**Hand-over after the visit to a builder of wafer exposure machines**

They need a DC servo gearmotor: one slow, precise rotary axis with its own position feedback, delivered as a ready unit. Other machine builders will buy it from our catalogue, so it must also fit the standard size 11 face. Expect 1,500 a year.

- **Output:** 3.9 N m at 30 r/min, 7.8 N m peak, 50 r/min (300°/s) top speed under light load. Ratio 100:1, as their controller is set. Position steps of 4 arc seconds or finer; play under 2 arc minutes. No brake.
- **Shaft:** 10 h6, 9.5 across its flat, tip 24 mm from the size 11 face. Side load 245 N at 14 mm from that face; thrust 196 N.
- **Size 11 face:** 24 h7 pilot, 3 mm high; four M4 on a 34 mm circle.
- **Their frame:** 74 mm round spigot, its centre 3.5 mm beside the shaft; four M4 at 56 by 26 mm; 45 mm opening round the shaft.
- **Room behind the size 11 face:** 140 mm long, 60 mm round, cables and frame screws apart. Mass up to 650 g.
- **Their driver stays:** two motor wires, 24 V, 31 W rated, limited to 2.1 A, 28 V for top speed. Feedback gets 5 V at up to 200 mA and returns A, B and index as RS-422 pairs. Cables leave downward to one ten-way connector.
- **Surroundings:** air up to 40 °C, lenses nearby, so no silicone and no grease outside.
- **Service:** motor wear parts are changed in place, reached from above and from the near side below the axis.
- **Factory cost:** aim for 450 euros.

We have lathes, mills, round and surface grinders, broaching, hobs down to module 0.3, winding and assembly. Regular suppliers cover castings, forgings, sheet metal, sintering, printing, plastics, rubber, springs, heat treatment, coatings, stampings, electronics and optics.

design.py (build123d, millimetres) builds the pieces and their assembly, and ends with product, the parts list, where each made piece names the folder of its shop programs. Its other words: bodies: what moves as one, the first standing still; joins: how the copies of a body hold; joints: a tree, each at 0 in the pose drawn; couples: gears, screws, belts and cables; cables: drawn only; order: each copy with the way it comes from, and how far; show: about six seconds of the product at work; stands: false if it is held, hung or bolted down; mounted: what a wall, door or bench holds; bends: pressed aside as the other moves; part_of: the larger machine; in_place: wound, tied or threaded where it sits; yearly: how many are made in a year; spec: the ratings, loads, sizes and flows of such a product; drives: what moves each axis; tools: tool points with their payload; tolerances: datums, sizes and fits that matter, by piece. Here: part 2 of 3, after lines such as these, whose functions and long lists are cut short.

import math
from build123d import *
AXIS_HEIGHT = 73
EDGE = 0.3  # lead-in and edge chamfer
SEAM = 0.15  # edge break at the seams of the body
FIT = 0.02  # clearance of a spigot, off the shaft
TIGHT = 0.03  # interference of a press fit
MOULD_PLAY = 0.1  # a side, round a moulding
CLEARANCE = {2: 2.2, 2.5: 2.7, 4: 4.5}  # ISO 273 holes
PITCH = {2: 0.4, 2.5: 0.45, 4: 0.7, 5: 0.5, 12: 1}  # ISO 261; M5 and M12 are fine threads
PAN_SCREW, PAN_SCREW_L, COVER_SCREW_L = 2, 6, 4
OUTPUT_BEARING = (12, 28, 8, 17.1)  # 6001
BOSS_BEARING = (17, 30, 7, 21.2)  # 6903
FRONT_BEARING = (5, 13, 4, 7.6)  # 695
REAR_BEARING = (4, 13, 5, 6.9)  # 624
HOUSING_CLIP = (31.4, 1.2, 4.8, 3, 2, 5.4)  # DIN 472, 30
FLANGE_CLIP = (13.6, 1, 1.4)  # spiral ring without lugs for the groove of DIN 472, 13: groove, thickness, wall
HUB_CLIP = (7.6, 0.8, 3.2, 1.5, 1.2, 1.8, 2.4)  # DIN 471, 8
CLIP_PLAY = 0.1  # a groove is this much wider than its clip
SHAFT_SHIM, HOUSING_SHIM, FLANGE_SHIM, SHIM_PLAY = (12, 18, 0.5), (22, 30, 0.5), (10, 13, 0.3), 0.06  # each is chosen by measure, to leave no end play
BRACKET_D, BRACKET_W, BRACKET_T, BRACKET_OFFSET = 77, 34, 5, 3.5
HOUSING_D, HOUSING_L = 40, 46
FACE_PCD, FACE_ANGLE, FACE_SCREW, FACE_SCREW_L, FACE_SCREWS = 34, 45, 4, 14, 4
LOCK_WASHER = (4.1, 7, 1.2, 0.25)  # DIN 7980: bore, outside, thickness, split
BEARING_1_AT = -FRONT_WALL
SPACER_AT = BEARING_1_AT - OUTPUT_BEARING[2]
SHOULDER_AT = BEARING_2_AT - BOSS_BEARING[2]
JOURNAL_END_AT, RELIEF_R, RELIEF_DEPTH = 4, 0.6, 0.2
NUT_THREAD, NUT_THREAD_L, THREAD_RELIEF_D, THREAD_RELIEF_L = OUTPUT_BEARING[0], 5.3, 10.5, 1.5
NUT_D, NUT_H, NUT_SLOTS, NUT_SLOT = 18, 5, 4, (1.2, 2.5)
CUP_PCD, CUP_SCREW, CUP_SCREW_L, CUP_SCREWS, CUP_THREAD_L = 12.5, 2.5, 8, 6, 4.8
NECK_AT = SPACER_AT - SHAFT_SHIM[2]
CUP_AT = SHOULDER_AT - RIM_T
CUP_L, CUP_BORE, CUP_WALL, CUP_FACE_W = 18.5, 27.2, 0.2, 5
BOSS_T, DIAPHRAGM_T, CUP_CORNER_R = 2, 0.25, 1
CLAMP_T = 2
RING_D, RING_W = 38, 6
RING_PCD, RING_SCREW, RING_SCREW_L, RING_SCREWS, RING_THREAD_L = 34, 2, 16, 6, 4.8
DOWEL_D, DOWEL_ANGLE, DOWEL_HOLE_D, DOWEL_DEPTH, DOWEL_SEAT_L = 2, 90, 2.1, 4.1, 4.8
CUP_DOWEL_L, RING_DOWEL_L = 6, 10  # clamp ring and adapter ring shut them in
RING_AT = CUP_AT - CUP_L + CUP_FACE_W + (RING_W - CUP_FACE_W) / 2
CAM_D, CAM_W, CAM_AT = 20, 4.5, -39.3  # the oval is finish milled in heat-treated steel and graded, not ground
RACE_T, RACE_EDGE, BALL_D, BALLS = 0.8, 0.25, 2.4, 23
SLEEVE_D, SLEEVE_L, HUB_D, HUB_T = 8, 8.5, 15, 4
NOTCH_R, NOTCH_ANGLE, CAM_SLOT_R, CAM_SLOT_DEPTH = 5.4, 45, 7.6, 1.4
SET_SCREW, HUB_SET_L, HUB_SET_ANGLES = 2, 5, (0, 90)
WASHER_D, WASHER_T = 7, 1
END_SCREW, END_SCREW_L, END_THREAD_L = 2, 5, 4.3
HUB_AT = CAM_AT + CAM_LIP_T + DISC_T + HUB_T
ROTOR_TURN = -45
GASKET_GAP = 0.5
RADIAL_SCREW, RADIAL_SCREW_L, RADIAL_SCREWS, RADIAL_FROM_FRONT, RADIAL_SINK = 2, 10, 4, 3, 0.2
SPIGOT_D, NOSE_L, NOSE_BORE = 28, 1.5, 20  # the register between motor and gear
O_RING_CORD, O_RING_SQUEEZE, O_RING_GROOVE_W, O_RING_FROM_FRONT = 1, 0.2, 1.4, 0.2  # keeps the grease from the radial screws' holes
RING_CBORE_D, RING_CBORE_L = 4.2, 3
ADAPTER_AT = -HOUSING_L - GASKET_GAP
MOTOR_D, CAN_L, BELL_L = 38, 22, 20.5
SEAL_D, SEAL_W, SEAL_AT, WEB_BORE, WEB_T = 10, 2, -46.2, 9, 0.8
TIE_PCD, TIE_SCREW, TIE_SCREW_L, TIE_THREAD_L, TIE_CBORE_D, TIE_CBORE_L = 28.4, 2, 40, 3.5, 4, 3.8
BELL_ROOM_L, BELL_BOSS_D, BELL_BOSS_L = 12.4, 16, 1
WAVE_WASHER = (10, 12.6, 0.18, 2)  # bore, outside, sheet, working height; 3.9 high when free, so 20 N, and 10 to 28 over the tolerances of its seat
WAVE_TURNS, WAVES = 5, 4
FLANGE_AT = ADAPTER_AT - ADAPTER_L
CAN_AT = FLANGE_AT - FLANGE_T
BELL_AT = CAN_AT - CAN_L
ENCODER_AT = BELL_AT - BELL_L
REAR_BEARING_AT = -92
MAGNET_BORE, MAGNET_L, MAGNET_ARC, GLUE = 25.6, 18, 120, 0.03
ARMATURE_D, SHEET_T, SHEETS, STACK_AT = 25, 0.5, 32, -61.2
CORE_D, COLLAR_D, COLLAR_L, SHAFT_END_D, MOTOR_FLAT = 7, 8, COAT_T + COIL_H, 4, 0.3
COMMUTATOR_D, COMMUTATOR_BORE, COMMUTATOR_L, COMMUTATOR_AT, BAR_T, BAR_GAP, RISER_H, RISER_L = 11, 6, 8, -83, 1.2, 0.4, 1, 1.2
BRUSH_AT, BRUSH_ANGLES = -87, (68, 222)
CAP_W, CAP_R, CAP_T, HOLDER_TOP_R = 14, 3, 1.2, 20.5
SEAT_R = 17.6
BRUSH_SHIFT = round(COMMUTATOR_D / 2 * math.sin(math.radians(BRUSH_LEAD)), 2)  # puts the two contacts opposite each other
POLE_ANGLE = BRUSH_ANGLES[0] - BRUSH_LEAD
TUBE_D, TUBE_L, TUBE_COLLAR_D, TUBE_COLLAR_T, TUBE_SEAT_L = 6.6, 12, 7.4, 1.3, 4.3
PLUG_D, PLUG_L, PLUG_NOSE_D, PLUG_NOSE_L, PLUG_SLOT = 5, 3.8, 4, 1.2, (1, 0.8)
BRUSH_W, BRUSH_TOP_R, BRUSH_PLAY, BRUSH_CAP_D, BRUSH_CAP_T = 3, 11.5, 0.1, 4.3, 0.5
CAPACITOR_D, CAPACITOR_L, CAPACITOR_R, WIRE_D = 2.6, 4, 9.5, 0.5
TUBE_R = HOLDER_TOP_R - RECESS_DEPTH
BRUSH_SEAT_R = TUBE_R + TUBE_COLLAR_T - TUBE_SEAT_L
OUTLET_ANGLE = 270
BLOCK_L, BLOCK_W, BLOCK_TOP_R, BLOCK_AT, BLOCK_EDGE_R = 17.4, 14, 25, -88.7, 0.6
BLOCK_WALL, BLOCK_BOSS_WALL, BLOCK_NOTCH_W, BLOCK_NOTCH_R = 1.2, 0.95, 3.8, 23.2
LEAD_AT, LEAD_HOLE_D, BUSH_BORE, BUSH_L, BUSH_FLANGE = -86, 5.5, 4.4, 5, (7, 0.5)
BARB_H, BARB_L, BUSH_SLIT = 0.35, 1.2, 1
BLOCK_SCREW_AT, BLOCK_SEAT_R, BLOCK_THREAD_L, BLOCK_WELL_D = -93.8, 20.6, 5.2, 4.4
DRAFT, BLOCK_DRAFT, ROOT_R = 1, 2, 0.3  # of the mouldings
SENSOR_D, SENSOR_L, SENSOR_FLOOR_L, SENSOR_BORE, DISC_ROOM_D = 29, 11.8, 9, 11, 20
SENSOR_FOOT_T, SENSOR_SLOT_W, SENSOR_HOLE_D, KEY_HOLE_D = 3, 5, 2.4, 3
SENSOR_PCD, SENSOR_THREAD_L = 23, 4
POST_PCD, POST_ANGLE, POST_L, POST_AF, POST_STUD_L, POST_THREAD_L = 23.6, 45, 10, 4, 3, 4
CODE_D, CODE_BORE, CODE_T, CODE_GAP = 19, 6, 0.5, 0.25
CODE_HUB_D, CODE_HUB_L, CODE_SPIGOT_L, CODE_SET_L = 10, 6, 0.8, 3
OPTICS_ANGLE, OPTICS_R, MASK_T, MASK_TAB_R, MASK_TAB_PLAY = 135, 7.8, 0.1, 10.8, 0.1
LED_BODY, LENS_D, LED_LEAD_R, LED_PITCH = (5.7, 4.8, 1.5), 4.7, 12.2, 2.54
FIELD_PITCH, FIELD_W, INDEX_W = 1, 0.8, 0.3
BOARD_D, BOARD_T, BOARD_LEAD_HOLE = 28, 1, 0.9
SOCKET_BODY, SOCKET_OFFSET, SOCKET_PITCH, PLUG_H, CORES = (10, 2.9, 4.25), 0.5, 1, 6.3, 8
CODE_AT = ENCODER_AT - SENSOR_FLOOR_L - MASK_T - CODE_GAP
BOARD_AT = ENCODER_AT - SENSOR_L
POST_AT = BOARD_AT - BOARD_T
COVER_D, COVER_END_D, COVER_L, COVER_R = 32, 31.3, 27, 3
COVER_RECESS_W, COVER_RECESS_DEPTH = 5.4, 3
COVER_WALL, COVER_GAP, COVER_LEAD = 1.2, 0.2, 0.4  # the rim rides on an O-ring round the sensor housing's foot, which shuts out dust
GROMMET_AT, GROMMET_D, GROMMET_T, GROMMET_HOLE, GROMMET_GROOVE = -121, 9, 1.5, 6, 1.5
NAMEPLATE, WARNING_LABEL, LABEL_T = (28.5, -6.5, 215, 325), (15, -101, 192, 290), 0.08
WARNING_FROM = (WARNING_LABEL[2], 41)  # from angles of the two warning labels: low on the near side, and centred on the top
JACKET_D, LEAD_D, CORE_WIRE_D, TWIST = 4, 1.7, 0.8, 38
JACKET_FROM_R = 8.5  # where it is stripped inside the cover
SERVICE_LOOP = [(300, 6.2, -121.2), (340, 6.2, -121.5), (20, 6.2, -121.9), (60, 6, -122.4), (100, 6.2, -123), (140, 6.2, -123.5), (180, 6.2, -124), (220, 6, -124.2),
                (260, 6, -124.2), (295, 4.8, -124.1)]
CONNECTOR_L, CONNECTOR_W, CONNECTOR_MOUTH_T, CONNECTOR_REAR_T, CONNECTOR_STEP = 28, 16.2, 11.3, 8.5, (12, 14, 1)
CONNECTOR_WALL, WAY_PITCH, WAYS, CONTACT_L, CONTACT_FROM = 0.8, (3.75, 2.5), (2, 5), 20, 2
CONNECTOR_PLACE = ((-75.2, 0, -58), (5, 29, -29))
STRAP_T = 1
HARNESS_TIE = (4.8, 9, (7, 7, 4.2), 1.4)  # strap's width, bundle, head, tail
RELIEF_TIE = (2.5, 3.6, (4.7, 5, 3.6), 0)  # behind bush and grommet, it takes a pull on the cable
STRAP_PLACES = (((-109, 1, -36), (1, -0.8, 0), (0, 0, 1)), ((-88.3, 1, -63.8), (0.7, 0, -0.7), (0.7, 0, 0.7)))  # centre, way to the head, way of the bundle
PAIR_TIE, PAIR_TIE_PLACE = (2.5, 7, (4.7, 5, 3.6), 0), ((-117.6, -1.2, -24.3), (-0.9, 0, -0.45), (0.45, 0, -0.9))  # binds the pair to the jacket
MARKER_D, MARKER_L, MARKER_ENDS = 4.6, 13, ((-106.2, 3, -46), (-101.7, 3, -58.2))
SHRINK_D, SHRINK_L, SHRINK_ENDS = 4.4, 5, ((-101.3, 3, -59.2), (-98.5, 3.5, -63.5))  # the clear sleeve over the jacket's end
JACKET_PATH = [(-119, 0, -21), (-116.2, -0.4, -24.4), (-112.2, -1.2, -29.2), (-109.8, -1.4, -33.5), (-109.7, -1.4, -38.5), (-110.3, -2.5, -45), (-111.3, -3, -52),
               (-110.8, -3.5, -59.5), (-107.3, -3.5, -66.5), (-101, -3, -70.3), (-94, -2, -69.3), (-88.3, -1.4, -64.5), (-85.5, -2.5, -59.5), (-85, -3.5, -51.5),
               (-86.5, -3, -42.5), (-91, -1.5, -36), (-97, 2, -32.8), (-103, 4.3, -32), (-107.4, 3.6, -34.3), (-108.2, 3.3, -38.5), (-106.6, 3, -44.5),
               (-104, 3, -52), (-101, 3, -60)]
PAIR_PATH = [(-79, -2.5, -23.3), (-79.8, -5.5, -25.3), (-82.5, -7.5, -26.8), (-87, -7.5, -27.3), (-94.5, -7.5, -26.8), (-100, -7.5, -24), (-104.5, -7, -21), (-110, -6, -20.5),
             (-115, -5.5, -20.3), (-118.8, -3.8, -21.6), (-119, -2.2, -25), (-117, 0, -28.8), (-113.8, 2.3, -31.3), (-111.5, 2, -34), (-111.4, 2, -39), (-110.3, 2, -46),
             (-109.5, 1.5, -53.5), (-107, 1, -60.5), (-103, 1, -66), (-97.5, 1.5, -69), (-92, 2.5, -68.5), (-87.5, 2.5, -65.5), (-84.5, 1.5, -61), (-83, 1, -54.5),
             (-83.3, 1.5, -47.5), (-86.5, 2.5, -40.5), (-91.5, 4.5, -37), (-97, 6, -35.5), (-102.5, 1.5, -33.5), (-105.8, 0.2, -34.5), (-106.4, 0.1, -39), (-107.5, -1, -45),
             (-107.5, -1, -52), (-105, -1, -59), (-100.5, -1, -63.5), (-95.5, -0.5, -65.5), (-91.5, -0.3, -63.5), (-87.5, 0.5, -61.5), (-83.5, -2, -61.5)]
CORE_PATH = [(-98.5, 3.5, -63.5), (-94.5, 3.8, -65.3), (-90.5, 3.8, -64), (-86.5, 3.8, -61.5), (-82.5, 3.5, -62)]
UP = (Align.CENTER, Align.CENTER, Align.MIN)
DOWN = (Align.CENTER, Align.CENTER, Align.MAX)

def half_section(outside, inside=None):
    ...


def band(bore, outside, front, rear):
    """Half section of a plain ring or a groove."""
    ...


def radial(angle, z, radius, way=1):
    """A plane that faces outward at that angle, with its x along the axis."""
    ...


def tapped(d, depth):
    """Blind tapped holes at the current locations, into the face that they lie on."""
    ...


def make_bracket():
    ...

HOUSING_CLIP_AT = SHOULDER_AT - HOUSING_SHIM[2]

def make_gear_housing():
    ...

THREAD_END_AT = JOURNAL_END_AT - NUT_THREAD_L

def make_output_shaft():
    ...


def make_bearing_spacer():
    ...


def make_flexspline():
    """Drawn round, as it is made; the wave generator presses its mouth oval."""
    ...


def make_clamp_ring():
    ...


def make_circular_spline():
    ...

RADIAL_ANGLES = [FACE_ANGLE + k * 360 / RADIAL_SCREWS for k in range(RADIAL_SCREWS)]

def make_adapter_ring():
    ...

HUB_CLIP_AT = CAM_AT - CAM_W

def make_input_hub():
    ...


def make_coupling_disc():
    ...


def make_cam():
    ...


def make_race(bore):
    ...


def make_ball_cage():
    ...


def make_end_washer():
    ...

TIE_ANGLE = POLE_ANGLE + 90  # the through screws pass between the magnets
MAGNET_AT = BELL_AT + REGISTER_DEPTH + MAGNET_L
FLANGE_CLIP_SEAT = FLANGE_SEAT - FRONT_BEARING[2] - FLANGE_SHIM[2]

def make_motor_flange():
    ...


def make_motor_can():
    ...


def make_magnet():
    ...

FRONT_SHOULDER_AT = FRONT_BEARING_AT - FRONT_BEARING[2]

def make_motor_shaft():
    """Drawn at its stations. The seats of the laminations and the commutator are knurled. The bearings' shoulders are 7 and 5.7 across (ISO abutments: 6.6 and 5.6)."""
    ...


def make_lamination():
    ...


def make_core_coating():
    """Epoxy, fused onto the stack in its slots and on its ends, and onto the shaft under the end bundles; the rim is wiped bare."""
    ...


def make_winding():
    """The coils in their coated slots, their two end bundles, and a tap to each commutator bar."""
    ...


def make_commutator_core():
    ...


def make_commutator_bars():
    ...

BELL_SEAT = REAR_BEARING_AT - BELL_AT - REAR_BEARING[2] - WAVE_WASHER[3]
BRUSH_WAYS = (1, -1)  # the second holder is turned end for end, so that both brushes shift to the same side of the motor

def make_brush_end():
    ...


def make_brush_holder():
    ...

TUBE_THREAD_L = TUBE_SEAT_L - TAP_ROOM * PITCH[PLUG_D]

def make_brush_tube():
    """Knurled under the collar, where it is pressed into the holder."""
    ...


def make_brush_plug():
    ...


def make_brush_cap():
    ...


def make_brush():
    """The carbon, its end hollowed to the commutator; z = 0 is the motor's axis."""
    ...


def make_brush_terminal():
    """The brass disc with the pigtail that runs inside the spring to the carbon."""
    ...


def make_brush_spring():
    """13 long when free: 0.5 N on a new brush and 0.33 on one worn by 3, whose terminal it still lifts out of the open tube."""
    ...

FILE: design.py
def make_capacitor():
    """An axial capacitor whose legs are bent round the commutator and lie along the two brush tubes."""
    aside = (TUBE_D + WIRE_D) / 2 - BRUSH_SHIFT
    middle = sum(BRUSH_ANGLES) / 2
    with BuildPart() as capacitor:
        body = radial(middle, 0, CAPACITOR_R)
        with Locations(body), Locations(Rot(90, 0, 0)):
            Cylinder(CAPACITOR_D / 2, CAPACITOR_L)
        fillet(capacitor.edges().filter_by(GeomType.CIRCLE), CAPACITOR_D / 3)
        for angle, way in zip(BRUSH_ANGLES, BRUSH_WAYS):
            foot = [radial(angle, 0, r, way).from_local_coords((0, -aside, 0)) for r in (CAPACITOR_R + 2, CAPACITOR_R - 1)]
            with BuildLine() as leg:
                FilletPolyline(body.origin, body.from_local_coords((0, way * CAPACITOR_L * 1.2, 0)), foot[1], foot[0], radius=0.8)
            with BuildSketch(Plane(origin=body.origin, z_dir=body.y_dir)):
                Circle(WIRE_D / 2)
            sweep(path=leg.line)
    return capacitor.part


def make_lead_bush():
    """Its slit end snaps behind the brush end's wall."""
    (flange_d, flange_t), body_d = BUSH_FLANGE, LEAD_HOLE_D - MOULD_PLAY
    with BuildPart() as bush:
        revolve(half_section([(flange_d, flange_t), (flange_d, 0), (body_d, 0), (body_d, BARB_L - BUSH_L), (LEAD_HOLE_D + 2 * BARB_H, BARB_L - BUSH_L), (body_d, -BUSH_L)],
                             [(BUSH_BORE, flange_t, 0.2), (BUSH_BORE, -BUSH_L)]), Axis.Z)
        with Locations((0, 0, -flange_t)), PolarLocations(0, 2, 45, 180):
            Box(flange_d, BUSH_SLIT, BUSH_L, align=DOWN, mode=Mode.SUBTRACT)
    return bush.part


BLOCK_FROM_R = 17  # the walls start below the saddle


def block_outside():
    with BuildPart() as outside:
        with BuildSketch(Plane.XY.offset(BLOCK_FROM_R)):
            RectangleRounded(BLOCK_L, BLOCK_W, BLOCK_EDGE_R + 0.4)
        extrude(amount=BLOCK_TOP_R - BLOCK_FROM_R, taper=BLOCK_DRAFT)
        fillet(outside.faces().sort_by(Axis.Z)[-1].edges(), BLOCK_EDGE_R)
    return outside.part


def make_lead_block():
    screw, roof = BLOCK_SCREW_AT - BLOCK_AT, BLOCK_TOP_R - BLOCK_WALL
    with BuildPart() as block:
        add(block_outside())
        with BuildSketch(Plane.XY.offset(BLOCK_FROM_R)):
            RectangleRounded(BLOCK_L - 2 * BLOCK_WALL, BLOCK_W - 2 * BLOCK_WALL, BLOCK_EDGE_R + ROOT_R)
        extrude(amount=roof - BLOCK_FROM_R, taper=BLOCK_DRAFT, mode=Mode.SUBTRACT)
        with BuildSketch(Plane.XY.offset(roof)):  # the screw's boss, which runs into the rear wall
            with Locations((screw, 0)):
                Circle(BLOCK_WELL_D / 2 + BLOCK_BOSS_WALL)
        extrude(amount=BLOCK_FROM_R - roof, taper=DRAFT / 2)
        fillet(block.edges().filter_by_position(Axis.Z, roof - 0.01, roof + 0.01), ROOT_R)
        with BuildSketch(Plane.YZ.offset(BLOCK_L / 2)) as notch:  # the leads leave here
            with Locations((0, BLOCK_FROM_R)):
                Trapezoid(BLOCK_NOTCH_W + 0.6, BLOCK_NOTCH_R - BLOCK_FROM_R, 87, align=(Align.CENTER, Align.MIN))
            fillet(notch.vertices().group_by(Axis.Y)[-1], LEAD_D / 2)
        extrude(amount=-2 * BLOCK_WALL, mode=Mode.SUBTRACT)
        with Locations((screw, 0, BLOCK_SEAT_R)):
            Cone(BLOCK_WELL_D / 2, BLOCK_WELL_D / 2 + 0.1, BLOCK_TOP_R - BLOCK_SEAT_R, align=UP, mode=Mode.SUBTRACT)
            Hole(CLEARANCE[PAN_SCREW] / 2 + 0.1)
        with Locations(Rot(0, 90, 0)):
            Cylinder(MOTOR_D / 2, 2 * BLOCK_L, mode=Mode.SUBTRACT)
    return block.part


# ---- Encoder

SENSOR_OUT = [(SENSOR_D, 0, EDGE), (SENSOR_D, -SENSOR_L, EDGE)]
SENSOR_IN = [(BELL_BOSS_D, 0, EDGE), (BELL_BOSS_D, -BELL_BOSS_L - 0.3), (SENSOR_BORE, -BELL_BOSS_L - 0.3), (SENSOR_BORE, -SENSOR_FLOOR_L), (DISC_ROOM_D, -SENSOR_FLOOR_L), (DISC_ROOM_D, -SENSOR_L, EDGE)]
SENSOR_SLOTS = [(0, SENSOR_PCD / 2), (180, SENSOR_PCD / 2), (OPTICS_ANGLE, SENSOR_BORE / 2 - 1)]  # angle and inner end: two screws and the LED
SENSOR_GROOVE = (SPIGOT_D, SENSOR_D, (O_RING_GROOVE_W - SENSOR_FOOT_T) / 2, -(O_RING_GROOVE_W + SENSOR_FOOT_T) / 2)  # the same O-ring as in the adapter
CODE_SET_AT = CODE_AT + CODE_HUB_L / 2


def make_sensor_housing():
    with BuildPart() as housing:
        revolve(half_section(SENSOR_OUT, SENSOR_IN), Axis.Z)
        revolve(band(*SENSOR_GROOVE), Axis.Z, mode=Mode.SUBTRACT)
        with BuildSketch(Plane.XY.offset(-SENSOR_FOOT_T)):
            for angle, start in SENSOR_SLOTS:
                with PolarLocations(SENSOR_D / 2, 1, angle):
                    SlotCenterToCenter(SENSOR_D - 2 * start, SENSOR_SLOT_W)
        extrude(amount=-SENSOR_L, mode=Mode.SUBTRACT)
        with PolarLocations(SENSOR_PCD / 2, 2):
            Hole(SENSOR_HOLE_D / 2)
        with Locations(Location((0, 0, -SENSOR_L), (180, 0, 0))), PolarLocations(POST_PCD / 2, 2, -POST_ANGLE):
            tapped(PAN_SCREW, POST_THREAD_L)
        with Locations(radial(ROTOR_TURN, CODE_SET_AT - ENCODER_AT, SENSOR_D / 2)):
            Hole(KEY_HOLE_D / 2, SENSOR_D / 2)  # the key reaches the hub's set screw through here
    return housing.part


CODE_HUB_OUT = [(CODE_HUB_D, CODE_HUB_L, EDGE), (CODE_HUB_D, 0), (CODE_BORE - 2 * GLUE, 0), (CODE_BORE - 2 * GLUE, -CODE_SPIGOT_L, 0.2)]
CODE_HUB_IN = [(SHAFT_END_D + FIT, CODE_HUB_L), (SHAFT_END_D + FIT, -CODE_SPIGOT_L)]


def make_disc_hub():
    with BuildPart() as hub:
        revolve(half_section(CODE_HUB_OUT, CODE_HUB_IN), Axis.Z)
        with Locations(radial(0, CODE_HUB_L / 2, CODE_HUB_D / 2)):
            Hole(SET_SCREW / 2, CODE_HUB_D / 2)  # tapped
    return hub.part


def make_code_disc():
    """Its track is centred to 0.01 on the hub's bore under a microscope before the cement sets; the play on the spigot is for this."""
    with BuildPart() as disc:
        revolve(band(CODE_BORE, CODE_D, 0, -CODE_T), Axis.Z)
    return disc.part


def make_mask():
    """A ring that the disc's room centres; its tab lies in the LED's slot. The nickel skin with the slits faces the disc."""
    with BuildPart() as mask:
        with BuildSketch():
            Circle((DISC_ROOM_D - FIT) / 2)
            Rectangle(MASK_TAB_R, SENSOR_SLOT_W - MASK_TAB_PLAY, align=(Align.MIN, Align.CENTER))
            Circle(SENSOR_BORE / 2, mode=Mode.SUBTRACT)
            with PolarLocations(SENSOR_PCD / 2, 2, -OPTICS_ANGLE):  # the housing's screws pass here
                Circle(SENSOR_SLOT_W / 2, mode=Mode.SUBTRACT)
            with Locations((OPTICS_R + FIELD_PITCH / 2, 0)), GridLocations(FIELD_PITCH, FIELD_PITCH, 2, 2):
                Rectangle(FIELD_W, FIELD_W, mode=Mode.SUBTRACT)  # fields of 25 micron slits, a quarter of a line apart
            with Locations(*[(OPTICS_R - FIELD_PITCH + side * (FIELD_W - INDEX_W) / 2, side * FIELD_PITCH / 2) for side in (1, -1)]):
                Rectangle(INDEX_W, FIELD_W, mode=Mode.SUBTRACT)  # the index, and its reference on a clear track
        extrude(amount=-MASK_T)
    return mask.part


def make_led():
    """Side-looking LED with a collimating lens, lying on its back; its leads are bent up into the board."""
    long, wide, thick = LED_BODY
    with BuildPart() as led:
        with Locations((OPTICS_R + (long - wide) / 2, 0)):
            Box(long, wide, thick, align=DOWN)
        with Locations((OPTICS_R, 0, -thick)):
            Sphere(LENS_D / 2, -90, 0, align=DOWN)
        with Locations((LED_LEAD_R, 0, -thick / 3)), GridLocations(0, LED_PITCH, 1, 2):
            Box(2, WIRE_D, WIRE_D, align=(Align.MAX, Align.CENTER, Align.MAX))
            Box(WIRE_D, WIRE_D, SENSOR_L - SENSOR_FOOT_T + BOARD_T, align=DOWN)
    return led.part


# The board's z points to the rear, and its x at the optics
BOARD_POSTS = [(0, POST_PCD / 2), (0, -POST_PCD / 2)]
BOARD_LEADS = [(LED_LEAD_R, LED_PITCH / 2), (LED_LEAD_R, -LED_PITCH / 2)]


def make_encoder_board():
    with BuildPart() as board:
        Cylinder(BOARD_D / 2, BOARD_T, align=UP)
        with Locations(*BOARD_POSTS):
            Hole(CLEARANCE[PAN_SCREW] / 2)
        with Locations(*BOARD_LEADS):
            Hole(BOARD_LEAD_HOLE / 2)
    return board.part


def make_socket():
    long, wide, high = SOCKET_BODY
    with BuildPart() as socket:
        Box(long, wide, high, align=UP)
        with Locations((0, 0.2, high)):  # off centre, so that the plug goes in one way only
            Box(long - 1.2, wide - 1.1, high - 1, align=DOWN, mode=Mode.SUBTRACT)
    return socket.part


def make_encoder_plug():
    long, wide, high = SOCKET_BODY
    with BuildPart() as plug:
        with Locations((0, 0.2, high)):
            Box(long - 1.2 + TIGHT, wide - 1.1, high - 1, align=DOWN)  # its friction lock
            Box(long - 0.4, wide - 0.4, PLUG_H - high, align=UP)
    return plug.part


GROMMET_R = (COVER_END_D + (COVER_D - COVER_END_D) * (COVER_L + GROMMET_AT - ENCODER_AT) / COVER_L) / 2


def cover_section(inset):
    with BuildSketch(Plane.XZ) as section:
        Polygon((0, -COVER_GAP), (0, inset - COVER_L), (COVER_END_D / 2 - inset, inset - COVER_L), (COVER_D / 2 - inset, -COVER_GAP), align=None)
        fillet(section.vertices().group_by(Axis.Y)[0].sort_by(Axis.X)[-1], COVER_R - inset)
    return section.sketch


def screw_recesses(inset):
    """The two recesses in the cover's end, open to the side."""
    with BuildPart() as recesses:
        with BuildSketch(Plane.XY.offset(COVER_RECESS_DEPTH + inset - COVER_L)):
            with PolarLocations(COVER_D / 2, 2, POST_ANGLE):
                SlotCenterToCenter(COVER_D - POST_PCD, COVER_RECESS_W + 2 * inset)
        extrude(amount=-COVER_RECESS_DEPTH - 1, taper=-DRAFT)
        fillet(recesses.edges().group_by(Axis.Z)[-1], ROOT_R + inset)
    return recesses.part


def cover_body(inset):
    with BuildPart() as body:
        revolve(cover_section(inset), Axis.Z)
        add(screw_recesses(inset), mode=Mode.SUBTRACT)
    return body.part


def cover_room():
    """The inside, with the lead-in for the O-ring."""
    mouth = COVER_D / 2 - COVER_WALL + COVER_LEAD
    with BuildPart() as room:
        add(cover_body(COVER_WALL))
        with Locations((0, 0, -COVER_GAP)):
            Cone(mouth - 2 * COVER_LEAD, mouth, 3 * COVER_LEAD, align=DOWN)
    return room.part


def make_encoder_cover():
    with BuildPart() as cover:
        add(cover_body(0))
        add(cover_room(), mode=Mode.SUBTRACT)
        with PolarLocations(POST_PCD / 2, 2, POST_ANGLE):
            Hole(CLEARANCE[PAN_SCREW] / 2 + 0.1)
        with Locations(radial(OUTLET_ANGLE, GROMMET_AT - ENCODER_AT, COVER_D / 2)):
            Hole(GROMMET_HOLE / 2, 2 * COVER_WALL + 1)
    return cover.part


def make_grommet():
    with BuildPart() as grommet:
        with Locations((0, 0, GROMMET_T / 2), (0, 0, -GROMMET_GROOVE - GROMMET_T / 2)):
            Cylinder(GROMMET_D / 2, GROMMET_T)
        fillet(grommet.edges().filter_by(GeomType.CIRCLE), GROMMET_T / 3)
        Cylinder(GROMMET_HOLE / 2, GROMMET_GROOVE, align=DOWN)
        Hole(JACKET_D / 2)
    return grommet.part


# ---- Harness and labels

def make_connector():
    low, high, shift = CONNECTOR_STEP
    rear, mouth = CONNECTOR_REAR_T / 2, CONNECTOR_MOUTH_T / 2
    with BuildPart() as housing:
        with BuildSketch(Plane.XZ):
            Polygon((shift - rear, 0), (shift + rear, 0), (shift + rear, low), (mouth, high), (mouth, CONNECTOR_L), (-mouth, CONNECTOR_L), (-mouth, high), (shift - rear, low), align=None)
        extrude(amount=CONNECTOR_W / 2, both=True)
        with Locations((0, 0, high + 1)):
            Box(CONNECTOR_MOUTH_T - 2 * CONNECTOR_WALL, CONNECTOR_W - 2 * CONNECTOR_WALL, CONNECTOR_L, align=UP, mode=Mode.SUBTRACT)
        with Locations((shift, 0)), GridLocations(*WAY_PITCH, *WAYS):
            Box(2.6, 2, low, align=UP, mode=Mode.SUBTRACT)
            Box(1, 0.6, CONNECTOR_L, align=UP, mode=Mode.SUBTRACT)
    return housing.part


def make_contact():
    with BuildPart() as contact:
        Box(2, 1.8, CONNECTOR_STEP[0] - CONTACT_FROM, align=UP)  # the crimp barrel
        Box(1, 0.6, CONTACT_L, align=UP)
    return contact.part


def make_cable_tie(sizes):
    width, bundle, head, tail = sizes
    with BuildPart() as tie:
        with Locations(radial(0, 0, bundle / 2 + 0.3)):
            Box(*head, align=UP)
            fillet(tie.edges(), 0.8)
            Box(width + 0.6, 2 * STRAP_T, head[2], align=UP, mode=Mode.SUBTRACT)
            Box(width, STRAP_T, head[2] + tail, align=UP)
        revolve(band(bundle, bundle + 2 * STRAP_T, width / 2, -width / 2), Axis.Z)
    return tie.part


def make_sleeve(d, length):
    with BuildPart() as sleeve:
        revolve(band(JACKET_D, d, length, 0), Axis.Z)
    return sleeve.part


def make_label(sizes, front_d, rear_d):
    length, _, start, end = sizes
    with BuildPart() as label:
        revolve(half_section([(front_d + 2 * LABEL_T, 0), (rear_d + 2 * LABEL_T, -length)], [(front_d, 0), (rear_d, -length)]), Axis.Z, end - start)
        fillet(label.edges().filter_by(lambda e: e.length < 2 * LABEL_T), 1)
    return label.part


# ---- Standard parts

CAP_HEADS = {2: (3.8, 1.5), 2.5: (4.5, 2), 4: (7, 3)}  # ISO 4762: head and key


def shank(d, length):
    return half_section([(d, 0), (d, -length, 0.12 * d)])


def key_socket(z, across):
    with BuildSketch(Plane.XY.offset(z)) as socket:
        RegularPolygon(across / 2, 6, major_radius=False)
    return socket.sketch


def make_cap_screw(d, length, knurls=0):
    head, key = CAP_HEADS[d]
    with BuildPart() as screw:
        revolve(half_section([(head, d, 0.1 * d), (head, 0)]), Axis.Z)
        revolve(shank(d, length), Axis.Z)
        extrude(key_socket(d, key), amount=-0.55 * d, mode=Mode.SUBTRACT)
        if knurls:
            with BuildSketch(Plane.XY.offset(d / 4)):
                with PolarLocations(head / 2 + 0.55, knurls):
                    Circle(0.6)
            extrude(amount=d, mode=Mode.SUBTRACT)
    return screw.part


def make_countersunk_screw(d, length):
    with BuildPart() as screw:
        Cone(d / 2, 1.12 * d, 0.62 * d, align=DOWN)
        revolve(shank(d, length), Axis.Z)
        extrude(key_socket(0, 0.65 * d), amount=-0.44 * d, mode=Mode.SUBTRACT)
    return screw.part


def make_pan_screw(d, length):
    with BuildPart() as screw:
        Cylinder(d, 0.8 * d, align=UP)
        fillet(screw.edges().sort_by(Axis.Z)[-1], 0.44 * d)
        with Locations((0, 0, 0.8 * d)), PolarLocations(0, 2, 0, 180):
            Box(d, 0.22 * d, 0.45 * d, align=DOWN, mode=Mode.SUBTRACT)
        revolve(shank(d, length), Axis.Z)
    return screw.part


def make_set_screw(d, length):
    with BuildPart() as screw:
        revolve(shank(d, length), Axis.Z)
        extrude(key_socket(0, 0.45 * d), amount=-0.6 * d, mode=Mode.SUBTRACT)
    return screw.part


def make_standoff():
    with BuildPart() as post:
        extrude(key_socket(0, POST_AF), amount=POST_L)
        revolve(shank(PAN_SCREW, POST_STUD_L), Axis.Z)
        with Locations((0, 0, POST_L)):
            tapped(PAN_SCREW, POST_THREAD_L)
    return post.part


def ball_track(sizes):
    """Pitch radius and ball radius of a deep groove bearing."""
    bore, outside = sizes[:2]
    return (bore + outside) / 4, 0.15 * (outside - bore)


def make_inner_ring(sizes):
    bore, _, width, shoulder = sizes
    pitch, ball = ball_track(sizes)
    with BuildPart() as ring:
        revolve(half_section([(shoulder, width), (shoulder, 0)], [(bore, width, 0.2), (bore, 0, 0.2)]), Axis.Z)
        with Locations((0, 0, width / 2)):
            Torus(pitch, ball + 0.01, mode=Mode.SUBTRACT)
    return ring.part


def make_outer_ring(sizes):
    """With its balls and both shields, which lie a little below the ring's faces."""
    bore, outside, width, shoulder = sizes
    pitch, ball = ball_track(sizes)
    inside, land = shoulder + 0.4, 4 * pitch - shoulder
    with BuildPart() as ring:
        revolve(half_section([(outside, width, EDGE), (outside, 0, EDGE)], [(land, width), (land, 0)]), Axis.Z)
        for z in (width - 0.15, 0.45):
            revolve(band(inside, land, z, z - 0.3), Axis.Z)
        with Locations((0, 0, width / 2)):
            Torus(pitch, ball)  # the row of balls
    return ring.part


def make_gasket():
    with BuildPart() as gasket:
        revolve(band(RING_D, HOUSING_D - SEAM, 0, -GASKET_GAP), Axis.Z)
    return gasket.part


def make_shim(sizes):
    bore, outside, thickness = sizes
    with BuildPart() as shim:
        revolve(band(bore + SHIM_PLAY, outside - SHIM_PLAY, thickness, 0), Axis.Z)
    return shim.part


def make_lock_washer():
    bore, outside, thickness, split = LOCK_WASHER
    with BuildPart() as washer:
        revolve(band(bore, outside, thickness, 0), Axis.Z)
        with Locations(Location((outside / 2, 0, thickness / 2), (30, 0, 0))):
            Box(outside / 2, split, 4 * thickness, mode=Mode.SUBTRACT)
    return washer.part


def make_ring_nut():
    depth, width = NUT_SLOT
    with BuildPart() as nut:
        revolve(half_section([(NUT_D, NUT_H, EDGE), (NUT_D, 0, EDGE)], [(NUT_THREAD, NUT_H), (NUT_THREAD, 0)]), Axis.Z)
        with PolarLocations(NUT_D / 2, NUT_SLOTS):
            Box(2 * depth, width, NUT_H, align=UP, mode=Mode.SUBTRACT)
    return nut.part


def make_dowel(length):
    with BuildPart() as dowel:
        revolve(half_section([(DOWEL_D, length, 0.2), (DOWEL_D, 0, 0.2)]), Axis.Z)
    return dowel.part


def make_o_ring():
    with BuildPart() as ring:
        Torus((SPIGOT_D + O_RING_CORD) / 2, O_RING_CORD / 2)
    return ring.part


def make_shaft_clip(sizes):
    groove, thickness, lug, back, hole, gap, wide = sizes
    inner, across = groove / 2, gap / 2 + wide / 2
    with BuildPart() as clip:
        with BuildSketch() as flat:
            with Locations((0, 0.2 * back)):
                Circle(inner + 0.8 * back)  # off centre: the ring thins towards its lugs
            with Locations((-across, -0.6 * inner), (across, -0.6 * inner)):
                Rectangle(wide, inner + lug, align=(Align.CENTER, Align.MAX))
            Circle(inner + lug, mode=Mode.INTERSECT)
            Circle(inner, mode=Mode.SUBTRACT)
            Rectangle(gap, inner + 2 * lug, align=(Align.CENTER, Align.MAX), mode=Mode.SUBTRACT)
            fillet(flat.vertices(), 0.15 * back)
            with Locations(*[(side * across, -math.sqrt((inner + lug - hole) ** 2 - across**2)) for side in (-1, 1)]):
                Circle(hole / 2, mode=Mode.SUBTRACT)
        extrude(amount=thickness)
    return clip.part


def make_bore_clip(sizes):
    groove, thickness, lug, back, hole, gap = sizes
    outer = groove / 2
    reach, across = outer - lug + hole, gap / 2 + hole
    turn = math.asin(across / reach)
    with BuildPart() as clip:
        with BuildSketch() as flat:
            Circle(outer + back)
            with Locations((0, -0.2 * back)):
                Circle(outer - 0.8 * back, mode=Mode.SUBTRACT)
            with Locations(Rot(0, 0, math.degrees(turn))), Locations((-gap / 4, -outer)):
                Rectangle(2 * hole + gap / 2, 2 * lug)
            mirror(about=Plane.YZ)
            Circle(outer, mode=Mode.INTERSECT)
            Rectangle(gap, groove, align=(Align.CENTER, Align.MAX), mode=Mode.SUBTRACT)
            fillet(flat.vertices(), 0.2 * back)
            with Locations(*[(side * across, -reach * math.cos(turn)) for side in (-1, 1)]):
                Circle(hole / 2, mode=Mode.SUBTRACT)
        extrude(amount=thickness)
    return clip.part


def make_spiral_ring():
    """Two turns of flat wire, whose ends leave a gap in each face."""
    groove, thickness, wall = FLANGE_CLIP
    with BuildPart() as ring:
        revolve(band(groove - 2 * wall, groove, thickness, 0), Axis.Z)
        for z, angle in ((0, -20), (thickness / 2, 20)):
            with Locations((0, 0, z)), PolarLocations(groove / 2, 1, angle):
                Box(3 * wall, wall, thickness / 2, align=UP, mode=Mode.SUBTRACT)
    return ring.part


def make_wave_washer():
    """Turns of flat wire that stand crest to crest; each is drawn as a closed ring."""
    bore, outside, sheet, high = WAVE_WASHER
    rise = (high - TIGHT) / WAVE_TURNS
    wave = (rise + TIGHT - sheet) / 2
    with BuildPart() as washer:
        for k in range(WAVE_TURNS):
            rims = [Edge.make_spline([(d / 2 * math.cos(a), d / 2 * math.sin(a), k * rise + wave + (-1) ** k * wave * math.sin(WAVES * a)) for a in map(math.radians, range(0, 360, 5))], periodic=True)
                    for d in (bore + k % 2 * TIGHT, outside - k % 2 * TIGHT)]
            extrude(Face.make_surface_from_curves(*rims), amount=sheet, dir=(0, 0, 1))
    return washer.part


def make_shaft_seal():
    """Its open side and lip face the grease in front."""
    d = FRONT_BEARING[0]
    with BuildPart() as seal:
        revolve(half_section([(SEAL_D, 0, 0.2), (SEAL_D, -SEAL_W, 0.2)],
                             [(SEAL_D - 1.4, 0), (SEAL_D - 1.4, 0.7 - SEAL_W), (d + 2, 0.7 - SEAL_W), (d + 2, -0.3), (d + 1, -0.3), (d, -0.7), (d, -0.9), (d + 1.2, -SEAL_W)]), Axis.Z)
    return seal.part


# ---- Places

BODY = Plane.YZ.shift_origin((0, 0, AXIS_HEIGHT)).location
LEVEL = Pos(0, 0, AXIS_HEIGHT)
BACK = Rot(180, 0, 0)  # turns a piece to face the rear


def at(station, turn=0):
    return BODY * Location((0, 0, station), (0, 0, turn))


def round_at(station, pcd, count, start=0):
    return [at(station, start + k * 360 / count) * Pos(pcd / 2, 0) for k in range(count)]


def side_at(angle, station, radius, way=1):
    return BODY * radial(angle, station, radius, way).location


def holders_at(radius, shift=BRUSH_SHIFT):
    return [side_at(angle, BRUSH_AT, radius, way) * Pos(0, shift) for angle, way in zip(BRUSH_ANGLES, BRUSH_WAYS)]


BOARD = at(BOARD_AT, OPTICS_ANGLE) * BACK
SOCKET = BOARD * Location((SOCKET_OFFSET, 0, BOARD_T), (0, 0, 90))
CONNECTOR = LEVEL * Location(*CONNECTOR_PLACE)
CONTACTS = [CONNECTOR * Pos(CONNECTOR_STEP[2] + (row - 0.5) * WAY_PITCH[0], (way - (WAYS[1] - 1) / 2) * WAY_PITCH[1], CONTACT_FROM) for way in range(WAYS[1]) for row in range(WAYS[0])]
RELIEF_PLACES = [(LEAD_AT, MOTOR_D / 2 - BUSH_L, -1), (GROMMET_AT, GROMMET_R - GROMMET_GROOVE - GROMMET_T, 1)]  # station, radius that it bears on, way of the head
CAM = at(CAM_AT, ROTOR_TURN + NOTCH_ANGLE + 90)

if __name__ == "__main__":
    lock_washer, o_ring = make_lock_washer(), make_o_ring()
    face_screw, ring_screw, cup_screw = make_cap_screw(FACE_SCREW, FACE_SCREW_L, 20), make_cap_screw(RING_SCREW, RING_SCREW_L), make_cap_screw(CUP_SCREW, CUP_SCREW_L)
    radial_screw, tie_screw = make_countersunk_screw(RADIAL_SCREW, RADIAL_SCREW_L), make_cap_screw(TIE_SCREW, TIE_SCREW_L)
    pan_screw, hub_set_screw = make_pan_screw(PAN_SCREW, PAN_SCREW_L), make_set_screw(SET_SCREW, HUB_SET_L)
    lamination, magnet, standoff, contact = make_lamination(), make_magnet(), make_standoff(), make_contact()
    cup_dowel, ring_dowel = make_dowel(CUP_DOWEL_L), make_dowel(RING_DOWEL_L)
    tie, relief_tie, cover_screw = make_cable_tie(HARNESS_TIE), make_cable_tie(RELIEF_TIE), make_pan_screw(PAN_SCREW, COVER_SCREW_L)
    holder, tube, plug, cap = make_brush_holder(), make_brush_tube(), make_brush_plug(), make_brush_cap()

    brush, terminal, spring = make_brush(), make_brush_terminal(), make_brush_spring()
    cover_d = lambda station: COVER_D - (COVER_D - COVER_END_D) * (ENCODER_AT - COVER_GAP - station) / (COVER_L - COVER_GAP)
    warning_label = make_label(WARNING_LABEL, cover_d(WARNING_LABEL[1]), cover_d(WARNING_LABEL[1] - WARNING_LABEL[0]))
    set_r = [SHAFT_END_D / 2 - MOTOR_FLAT, (SHAFT_END_D - FIT) / 2]
    along = lambda start, end: LEVEL * Plane(start, z_dir=Vector(end) - Vector(start)).location
    assembly = Compound(children=[
        at(0) * make_gear_housing(),  # Gear housing-1
        at(0) * make_bracket(),  # Bracket-1
        *[place * lock_washer for place in round_at(BRACKET_T, FACE_PCD, FACE_SCREWS, FACE_ANGLE)],  # Spring washer
        *[place * face_screw for place in round_at(BRACKET_T + LOCK_WASHER[2], FACE_PCD, FACE_SCREWS, FACE_ANGLE)],  # Bracket screw
        at(SPACER_AT) * make_inner_ring(OUTPUT_BEARING),  # Output bearing inner ring-1
        at(SPACER_AT) * make_outer_ring(OUTPUT_BEARING),  # Output bearing outer ring-1
        at(SHOULDER_AT) * make_inner_ring(BOSS_BEARING),  # Boss bearing inner ring-1
        at(SHOULDER_AT) * make_outer_ring(BOSS_BEARING),  # Boss bearing outer ring-1
        at(SPACER_AT) * make_bearing_spacer(),  # Bearing spacer-1
        at(HOUSING_CLIP_AT) * make_shim(HOUSING_SHIM),  # Housing shim-1
        at(HOUSING_CLIP_AT - HOUSING_CLIP[1]) * make_bore_clip(HOUSING_CLIP),  # Housing circlip-1
        at(0) * make_output_shaft(),  # Output shaft-1
        at(NECK_AT) * make_shim(SHAFT_SHIM),  # Shaft shim-1
        at(BEARING_1_AT) * make_ring_nut(),  # Bearing nut-1
        *[place * BACK * cup_dowel for place in round_at(CUP_AT + DOWEL_DEPTH, CUP_PCD, 2, DOWEL_ANGLE)],  # Flexspline dowel
        at(CUP_AT) * make_flexspline(),  # Flexspline-1
        at(CUP_AT - BOSS_T) * make_clamp_ring(),  # Clamp ring-1
        *[place * BACK * cup_screw for place in round_at(CUP_AT - BOSS_T - CLAMP_T, CUP_PCD, CUP_SCREWS)],  # Flexspline screw
        *[place * BACK * ring_dowel for place in round_at(RING_AT + DOWEL_DEPTH, RING_PCD, 2, DOWEL_ANGLE)],  # Spline dowel
        at(RING_AT) * make_circular_spline(),  # Circular spline-1
        at(-HOUSING_L) * make_gasket(),  # Gasket-1
        at(ADAPTER_AT) * make_adapter_ring(),  # Adapter ring-1
        at(ADAPTER_AT - O_RING_FROM_FRONT) * o_ring,  # O-ring-1
        *[place * BACK * ring_screw for place in round_at(FLANGE_AT + RING_CBORE_L, RING_PCD, RING_SCREWS)],  # Spline screw
        *[side_at(a, ADAPTER_AT - RADIAL_FROM_FRONT, HOUSING_D / 2 - RADIAL_SINK) * radial_screw for a in RADIAL_ANGLES],  # Radial screw
        at(HUB_AT, ROTOR_TURN) * make_input_hub(),  # Input hub-1
        at(HUB_AT - HUB_T, ROTOR_TURN + NOTCH_ANGLE) * make_coupling_disc(),  # Coupling disc-1
        CAM * make_cam(),  # Wave generator cam-1
        CAM * make_race(CAM_D),  # Flexible bearing inner race-1
        CAM * make_ball_cage(),  # Flexible bearing balls-1
        CAM * make_race(CUP_BORE - 2 * RACE_T),  # Flexible bearing outer race-1
        at(HUB_CLIP_AT - CLIP_PLAY - HUB_CLIP[1]) * make_shaft_clip(HUB_CLIP),  # Hub circlip-1
        *[side_at(ROTOR_TURN + a, HUB_AT - HUB_T / 2, r + HUB_SET_L) * hub_set_screw for a, r in zip(HUB_SET_ANGLES, set_r)],  # Hub set screw
        at(HUB_AT + WASHER_T) * make_end_washer(),  # End washer-1
        at(HUB_AT + WASHER_T) * make_cap_screw(END_SCREW, END_SCREW_L),  # End screw-1
        at(FLANGE_AT) * make_motor_flange(),  # Motor flange-1
        at(SEAL_AT) * make_shaft_seal(),  # Shaft seal-1
        at(FRONT_SHOULDER_AT) * make_inner_ring(FRONT_BEARING),  # Front bearing inner ring-1
        at(FRONT_SHOULDER_AT) * make_outer_ring(FRONT_BEARING),  # Front bearing outer ring-1
        at(FLANGE_AT + FLANGE_CLIP_SEAT) * make_shim(FLANGE_SHIM),  # Flange shim-1
        at(FLANGE_AT + FLANGE_CLIP_SEAT - FLANGE_CLIP[1]) * make_spiral_ring(),  # Flange circlip-1
        at(CAN_AT) * make_motor_can(),  # Motor can-1
        *[at(MAGNET_AT, POLE_ANGLE + a - MAGNET_ARC / 2) * magnet for a in (0, 180)],  # Stator magnet
        at(0, ROTOR_TURN) * make_motor_shaft(),  # Motor shaft-1
        *[at(STACK_AT - (k + 1) * SHEET_T, ROTOR_TURN) * lamination for k in range(SHEETS)],  # Rotor lamination
        at(STACK_AT, ROTOR_TURN) * make_core_coating(),  # Core coating-1
        at(STACK_AT, ROTOR_TURN) * make_winding(),  # Rotor winding-1
        at(COMMUTATOR_AT, ROTOR_TURN) * make_commutator_core(),  # Commutator core-1
        at(COMMUTATOR_AT, ROTOR_TURN) * make_commutator_bars(),  # Commutator bars-1
        at(REAR_BEARING_AT - REAR_BEARING[2]) * make_inner_ring(REAR_BEARING),  # Rear bearing inner ring-1
        at(REAR_BEARING_AT - REAR_BEARING[2]) * make_outer_ring(REAR_BEARING),  # Rear bearing outer ring-1
        at(BELL_AT + BELL_SEAT) * make_wave_washer(),  # Wave washer-1
        at(BELL_AT) * make_brush_end(),  # Brush end-1
        *[place * BACK * tie_screw for place in round_at(ENCODER_AT + TIE_CBORE_L, TIE_PCD, 2, TIE_ANGLE)],  # Through screw
        *[place * holder for place in holders_at(SEAT_R, 0)],  # Brush holder
        *[place * tube for place in holders_at(TUBE_R)],  # Brush tube
        *[place * brush for place in holders_at(0)],  # Brush carbon
        *[place * spring for place in holders_at(0)],  # Brush spring
        *[place * terminal for place in holders_at(0)],  # Brush terminal
        *[place * plug for place in holders_at(BRUSH_SEAT_R + BRUSH_CAP_T)],  # Brush plug
        *[place * cap for place in holders_at(HOLDER_TOP_R, 0)],  # Brush cap
        at(BRUSH_AT) * make_capacitor(),  # Suppression capacitor-1
        side_at(OUTLET_ANGLE, LEAD_AT, MOTOR_D / 2) * make_lead_bush(),  # Lead bush-1
        side_at(OUTLET_ANGLE, BLOCK_AT, 0) * make_lead_block(),  # Lead block-1
        side_at(OUTLET_ANGLE, BLOCK_SCREW_AT, BLOCK_SEAT_R) * pan_screw,  # Pan screw-1
        at(ENCODER_AT) * make_sensor_housing(),  # Sensor housing-1
        at(ENCODER_AT - SENSOR_FOOT_T / 2) * o_ring,  # O-ring-2
        *[place * BACK * pan_screw for place in round_at(ENCODER_AT - SENSOR_FOOT_T, SENSOR_PCD, 2)],  # Pan screw
        at(ENCODER_AT - SENSOR_FOOT_T, OPTICS_ANGLE) * make_led(),  # Encoder LED-1
        at(ENCODER_AT - SENSOR_FLOOR_L, OPTICS_ANGLE) * make_mask(),  # Encoder mask-1
        at(CODE_AT, ROTOR_TURN) * make_disc_hub(),  # Disc hub-1
        at(CODE_AT) * make_code_disc(),  # Code disc-1
        side_at(ROTOR_TURN, CODE_SET_AT, set_r[0] + CODE_SET_L) * make_set_screw(SET_SCREW, CODE_SET_L),  # Disc set screw-1
        BOARD * make_encoder_board(),  # Encoder board-1
        SOCKET * make_socket(),  # Encoder socket-1
        SOCKET * make_encoder_plug(),  # Encoder plug-1
        *[place * BACK * Rot(0, 0, 30) * standoff for place in round_at(POST_AT, POST_PCD, 2, POST_ANGLE)],  # Standoff
        at(ENCODER_AT) * make_encoder_cover(),  # Encoder cover-1
        *[place * BACK * cover_screw for place in round_at(ENCODER_AT - COVER_L + COVER_RECESS_DEPTH, POST_PCD, 2, POST_ANGLE)],  # Cover screw
        side_at(OUTLET_ANGLE, GROMMET_AT, GROMMET_R) * make_grommet(),  # Grommet-1
        *[side_at(OUTLET_ANGLE, station, r - RELIEF_TIE[2][0] / 2, way) * relief_tie for station, r, way in RELIEF_PLACES],  # Relief tie
        at(NAMEPLATE[1], NAMEPLATE[2]) * make_label(NAMEPLATE, HOUSING_D, HOUSING_D),  # Nameplate-1
        *[at(WARNING_LABEL[1], start) * warning_label for start in WARNING_FROM],  # Warning label
        CONNECTOR * make_connector(),  # Connector housing-1
        *[place * contact for place in CONTACTS],  # Connector contact
        *[LEVEL * Plane(*place).location * tie for place in STRAP_PLACES],  # Cable tie
        LEVEL * Plane(*PAIR_TIE_PLACE).location * make_cable_tie(PAIR_TIE),  # Pair tie-1
        along(*MARKER_ENDS) * make_sleeve(MARKER_D, MARKER_L),  # Marker sleeve-1
        along(*SHRINK_ENDS) * make_sleeve(SHRINK_D, SHRINK_L),  # Shrink sleeve-1
    ])


# ---- Wiring

def cable(d, finish, points):
    """A cable through points of the product; at each it runs from the point before towards the next."""
    ways = [(points[min(k + 1, len(points) - 1)] - p).normalized() + (p - points[max(k - 1, 0)]).normalized() if 0 < k < len(points) - 1 else points[max(k, 1)] - points[max(k, 1) - 1] for k, p in enumerate(points)]
    return {"d": d, "finish": finish, "through": [["frame", [round(v, 2) for v in p], [round(v, 3) for v in way.normalized()]] for p, way in zip(points, ways)]}


def placed(place, *points):
    return [(place * Pos(*p)).position for p in points]


def twisted(path, phase):
    """Points of one wire of a twisted pair."""
    line, side, points = Edge.make_spline(placed(LEVEL, *path)), Vector(1, 1, 0), []
    steps = round(line.length / 4)
    for k in range(steps + 1):
        way = line % (k / steps)
        side = (side - way * side.dot(way)).normalized()
        points.append(line @ (k / steps) + side.rotate(Axis((0, 0, 0), way), phase + 360 * line.length * k / steps / TWIST) * LEAD_D / 2)
    return points


def into_contact(k):
    return placed(CONTACTS[k], (0, 0, -CONTACT_FROM - 1), (0, 0, CONTACT_FROM))


LEAD_INSIDE = [[(7.7, 7), (10.2, 1), (8.2, -5), (3.6, -7.8), (0.9, -10.5), (0.9, -15)], [(-2.5, -8.6), (-0.9, -10.5), (-0.9, -15)]]  # (y, height) from each brush tube to the lead hole
motor_leads = [cable(LEAD_D, finish, placed(LEVEL, *[(LEAD_AT, y, z) for y, z in inside], (LEAD_AT + 0.4, side, -19), (LEAD_AT + 3, side, -21.8), (BLOCK_AT + BLOCK_L / 2, side, -22.2))
                     + twisted(PAIR_PATH, phase) + into_contact(k))
               for k, (finish, inside, side, phase) in enumerate(zip(("black plastic", "#e8ddd0 plastic"), LEAD_INSIDE, (0.9, -0.9), (0, 180)))]
jacket = cable(JACKET_D, "black rubber", placed(LEVEL, (GROMMET_AT, 0, -JACKET_FROM_R), (GROMMET_AT, 0, -18), *JACKET_PATH))
CORE_FINISHES = ["#8a2a22 plastic", "black plastic", "#5a3a2a plastic", "#2a3a6a plastic", "#d8d0c8 plastic", "#2a5a4a plastic", "#c8a060 plastic", "#b07070 plastic"]
core_spots = [(1.1 * math.cos(2 * math.pi * k / CORES), 1.1 * math.sin(2 * math.pi * k / CORES)) for k in range(CORES)]
inner_cores = [cable(CORE_WIRE_D, finish, placed(LEVEL, *[(GROMMET_AT + u, v, rise - JACKET_FROM_R) for rise in (0, 0.8)])
                     + [(at(station + u, angle) * Pos(radius + v, 0)).position for angle, radius, station in SERVICE_LOOP]
                     + placed(SOCKET, *[((k - (CORES - 1) / 2) * SOCKET_PITCH, 0.2, PLUG_H + z) for z in (1.8, 0)]))
               for k, (finish, (u, v)) in enumerate(zip(CORE_FINISHES, core_spots))]
outer_cores = [cable(CORE_WIRE_D, finish, placed(LEVEL, *[(x + u * 0.5, y + v, z + u * 0.8) for x, y, z in [JACKET_PATH[-1], *CORE_PATH]]) + into_contact(k + 2))
               for k, (finish, (u, v)) in enumerate(zip(CORE_FINISHES, core_spots))]


# ---- Product

def copies(name, count):
    return [f"{name}-{k + 1}" for k in range(count)]


def made(folder, material, finish, **more):
    return {"folder": folder, "material": material, "finish": finish, **more}


def bought(name, material, finish, grams, **more):
    return {"bought": name, "material": material, "finish": finish, "grams": grams, **more}


def put(names, way, travel):
    return {"put": [names] if isinstance(names, str) else names, "from": list(way), "travel": travel}


def outward(angle):
    return [0, round(math.cos(math.radians(angle)), 4), round(math.sin(math.radians(angle)), 4)]


def bearing(name):
    return [f"{name} bearing inner ring-1", f"{name} bearing outer ring-1"]


FRONT, REAR = (1, 0, 0), (-1, 0, 0)
ALUMINIUM, ALLOY_STEEL, STAINLESS = "aluminium 6061-T6", "alloy steel 42CrMo4", "stainless steel 420"
BLACK = "#1c1a1a"
FRONT_BEARING_TYPE = "deep groove ball bearing 695 ZZ C3, 5 x 13 x 4"  # C3, because its tight seat on the shaft takes up the normal clearance
FLEXIBLE_BEARING = "flexible ball bearing 20 x 27.2 x 4.5 for a size 11 strain wave gear"
COMMUTATOR = "commutator, 9 bars, 11 x 6 x 8"
CARBON_BRUSH = "motor carbon brush 3 x 3 x 6.5, one corner cut, with pigtail of 13, terminal and spring (free length 13, 0.5 N), 2.1 A"
HARNESS_CONNECTOR = "wire-to-wire connector, 10 ways, 2.5 pitch, keyed, 5 A crimp contacts"
LAMINATIONS = copies("Rotor lamination", SHEETS)
RACES = ["Flexible bearing inner race-1", "Flexible bearing balls-1", "Flexible bearing outer race-1"]
CUP_DOWELS, RING_DOWELS = copies("Flexspline dowel", 2), copies("Spline dowel", 2)
ON_AXIS = {"at": [0, 0, AXIS_HEIGHT], "axis": [1, 0, 0]}

product = {
    "name": "DC servo actuator with strain wave gear, size 11, 100:1",
    "yearly": 1500,
    "pieces": {
        "Bracket": made("bracket", ALUMINIUM, "aluminium"),
        "Gear housing": made("gear_housing", ALUMINIUM, "black anodised"),
        "Output shaft": made("output_shaft", STAINLESS, "stainless steel",
                             threads=[{"male": True, "d": NUT_THREAD, "pitch": PITCH[NUT_THREAD], "from": [0, 0, JOURNAL_END_AT], "to": [0, 0, THREAD_END_AT]}]),
        "Bearing spacer": made("bearing_spacer", "mild steel S235", "blackened steel"),
        "Flexspline": made("flexspline", ALLOY_STEEL, "bright steel", flexible=True),
        "Clamp ring": made("clamp_ring", ALLOY_STEEL, "blackened steel"),
        "Circular spline": made("circular_spline", ALLOY_STEEL, "steel"),
        "Adapter ring": made("adapter_ring", ALUMINIUM, "aluminium"),
        "Input hub": made("input_hub", "steel C45", "blackened steel"),
        "Coupling disc": made("coupling_disc", "phosphor bronze", "bronze"),
        "Wave generator cam": made("cam", ALLOY_STEEL, "steel"),
        "End washer": made("end_washer", "steel C45", "blackened steel"),
        "Motor flange": made("motor_flange", ALUMINIUM, "aluminium"),
        "Motor can": made("motor_can", "mild steel S235", BLACK + " paint"),
        "Motor shaft": made("motor_shaft", STAINLESS, "stainless steel"),
        "Rotor lamination": made("lamination", "electrical steel M400-50A", "steel"),
        "Brush end": made("brush_end", ALUMINIUM, BLACK + " paint"),
        "Brush holder": made("brush_holder", "PBT-GF30 V0", BLACK + " plastic"),
        "Brush tube": made("brush_tube", "brass C360", "brass",
                           threads=[{"male": False, "d": PLUG_D, "pitch": PITCH[PLUG_D], "from": [0, 0, TUBE_COLLAR_T], "to": [0, 0, TUBE_COLLAR_T - TUBE_THREAD_L]}]),
        "Brush plug": made("brush_plug", "brass C360", "brass", threads=[{"male": True, "d": PLUG_D, "pitch": PITCH[PLUG_D], "from": [0, 0, PLUG_NOSE_L], "to": [0, 0, PLUG_L]}]),
        "Brush cap": made("brush_cap", "rubber EPDM", BLACK + " rubber"),
        "Lead block": made("lead_block", "PBT-GF30 V0", BLACK + " plastic"),
        "Sensor housing": made("sensor_housing", ALUMINIUM, "black anodised"),
        "Disc hub": made("disc_hub", ALUMINIUM, "aluminium"),
        "Encoder board": made("encoder_board", "FR4", "green"),
        "Encoder cover": made("encoder_cover", "PBT-GF30 V0", BLACK + " plastic"),
        "Output bearing inner ring": {"bought": "BEARING 6001"},  # the output's two have rubber seals, the motor's two shields
        "Output bearing outer ring": {"bought": "BEARING 6001"},
        "Boss bearing inner ring": {"bought": "BEARING 6903"},
        "Boss bearing outer ring": {"bought": "BEARING 6903"},
        "Front bearing inner ring": {"bought": FRONT_BEARING_TYPE, "material": "bearing steel", "finish": "steel"},
        "Front bearing outer ring": {"bought": FRONT_BEARING_TYPE, "material": "bearing steel", "finish": "steel"},
        "Rear bearing inner ring": {"bought": "BEARING 624"},
        "Rear bearing outer ring": {"bought": "BEARING 624"},
        "Flexible bearing inner race": bought(FLEXIBLE_BEARING, "bearing steel", "bright steel", 1.7),
        "Flexible bearing balls": bought(FLEXIBLE_BEARING, "bearing steel", "chrome", 1.4),
        "Flexible bearing outer race": bought(FLEXIBLE_BEARING, "bearing steel", "bright steel", 2.2),
        "Housing circlip": bought("bore circlip DIN 472 30 x 1.2, groove 31.4 x 1.3", "spring steel", "blackened spring steel", 2, flexible=True),
        "Flange circlip": bought("spiral retaining ring, bore circlip without lugs, 13 x 1, groove 13.6 x 1.1", "spring steel", "blackened spring steel", 0.4, flexible=True),
        "Bearing nut": bought("slotted ring or lock nut M12x1, 4 slots, 18 x 5", "steel", "nickel", 5,
                              threads=[{"male": False, "d": NUT_THREAD, "pitch": PITCH[NUT_THREAD], "from": [0, 0, 0], "to": [0, 0, NUT_H]}]),
        "Spring washer": bought("spring lock washer M4, DIN 7980, square section, 4.1 x 7 x 1.2", "stainless steel", "stainless steel", 0.19),
        "Hub circlip": bought("shaft circlip DIN 471 8 x 0.8, groove 7.6 x 0.9", "spring steel", "blackened spring steel", 0.2, flexible=True),
        "Shaft shim": bought("shim ring 12 x 18 x 0.5, steel, DIN 988", "steel", "steel", 0.55),
        "Housing shim": bought("shim ring 22 x 30 x 0.5, steel, DIN 988", "steel", "steel", 1.2),
        "Flange shim": bought("shim ring 10 x 13 x 0.3, steel", "steel", "steel", 0.13),
        "Flexspline dowel": bought(f"hardened dowel pin {DOWEL_D} m6 x {CUP_DOWEL_L}, steel, ISO 8734", "hardened steel", "bright steel", 0.15),
        "Spline dowel": bought(f"hardened dowel pin {DOWEL_D} m6 x {RING_DOWEL_L}, steel, ISO 8734", "hardened steel", "bright steel", 0.25),
        "O-ring": {"bought": f"ORING {SPIGOT_D}x{O_RING_CORD}", "material": "rubber NBR", "finish": "black rubber"},
        "Wave washer": bought("crest-to-crest wave spring washer for bearing 624, 12.6 x 10 x 0.18, 5 turns, free length 3.9, 20 N at 2", "spring steel", "bright steel", 0.33, flexible=True),
        "Shaft seal": bought("rotary shaft seal 5 x 10 x 2, single lip, nbr", "rubber", "black rubber", 0.2),
        "Gasket": bought("formed-in-place liquid gasket, red, free of silicone, for gaps to 1", "acrylate rubber", "#7a2630 rubber", 0.1),
        "Stator magnet": bought("arc magnet 31 x 25.6 x 18, 120 degrees, bonded neodymium", "bonded neodymium", "dark grey", 8.5),
        "Core coating": bought("epoxy resin for coating armature cores, class 180, 0.2 thick, 4 kV", "resin", "#3a6a9a plastic", 1.3),
        "Rotor winding": bought("enamelled copper wire 0.24, class 180, trickle varnished, armature winding of a 24 V 20 W brushed DC motor, 0.06 N m, 3000 rpm", "copper wire", "copper", 22),
        "Commutator core": bought(COMMUTATOR, "phenolic", "#4a2c1a plastic", 0.4),
        "Commutator bars": bought(COMMUTATOR, "copper", "copper", 2.4),
        "Brush carbon": bought(CARBON_BRUSH, "copper graphite", "black", 0.2),
        "Brush spring": bought(CARBON_BRUSH, "spring steel", "steel", 0.03, flexible=True),
        "Brush terminal": bought(CARBON_BRUSH, "brass", "brass", 0.08),
        "Suppression capacitor": bought("ceramic capacitor 10 nF 100 V, axial", "ceramic", "#d8a030 plastic", 0.15),
        "Encoder LED": bought("infrared LED 850 nm 20 mA, side-looking, with a collimating lens of 4.7", "epoxy", "clear", 0.15),
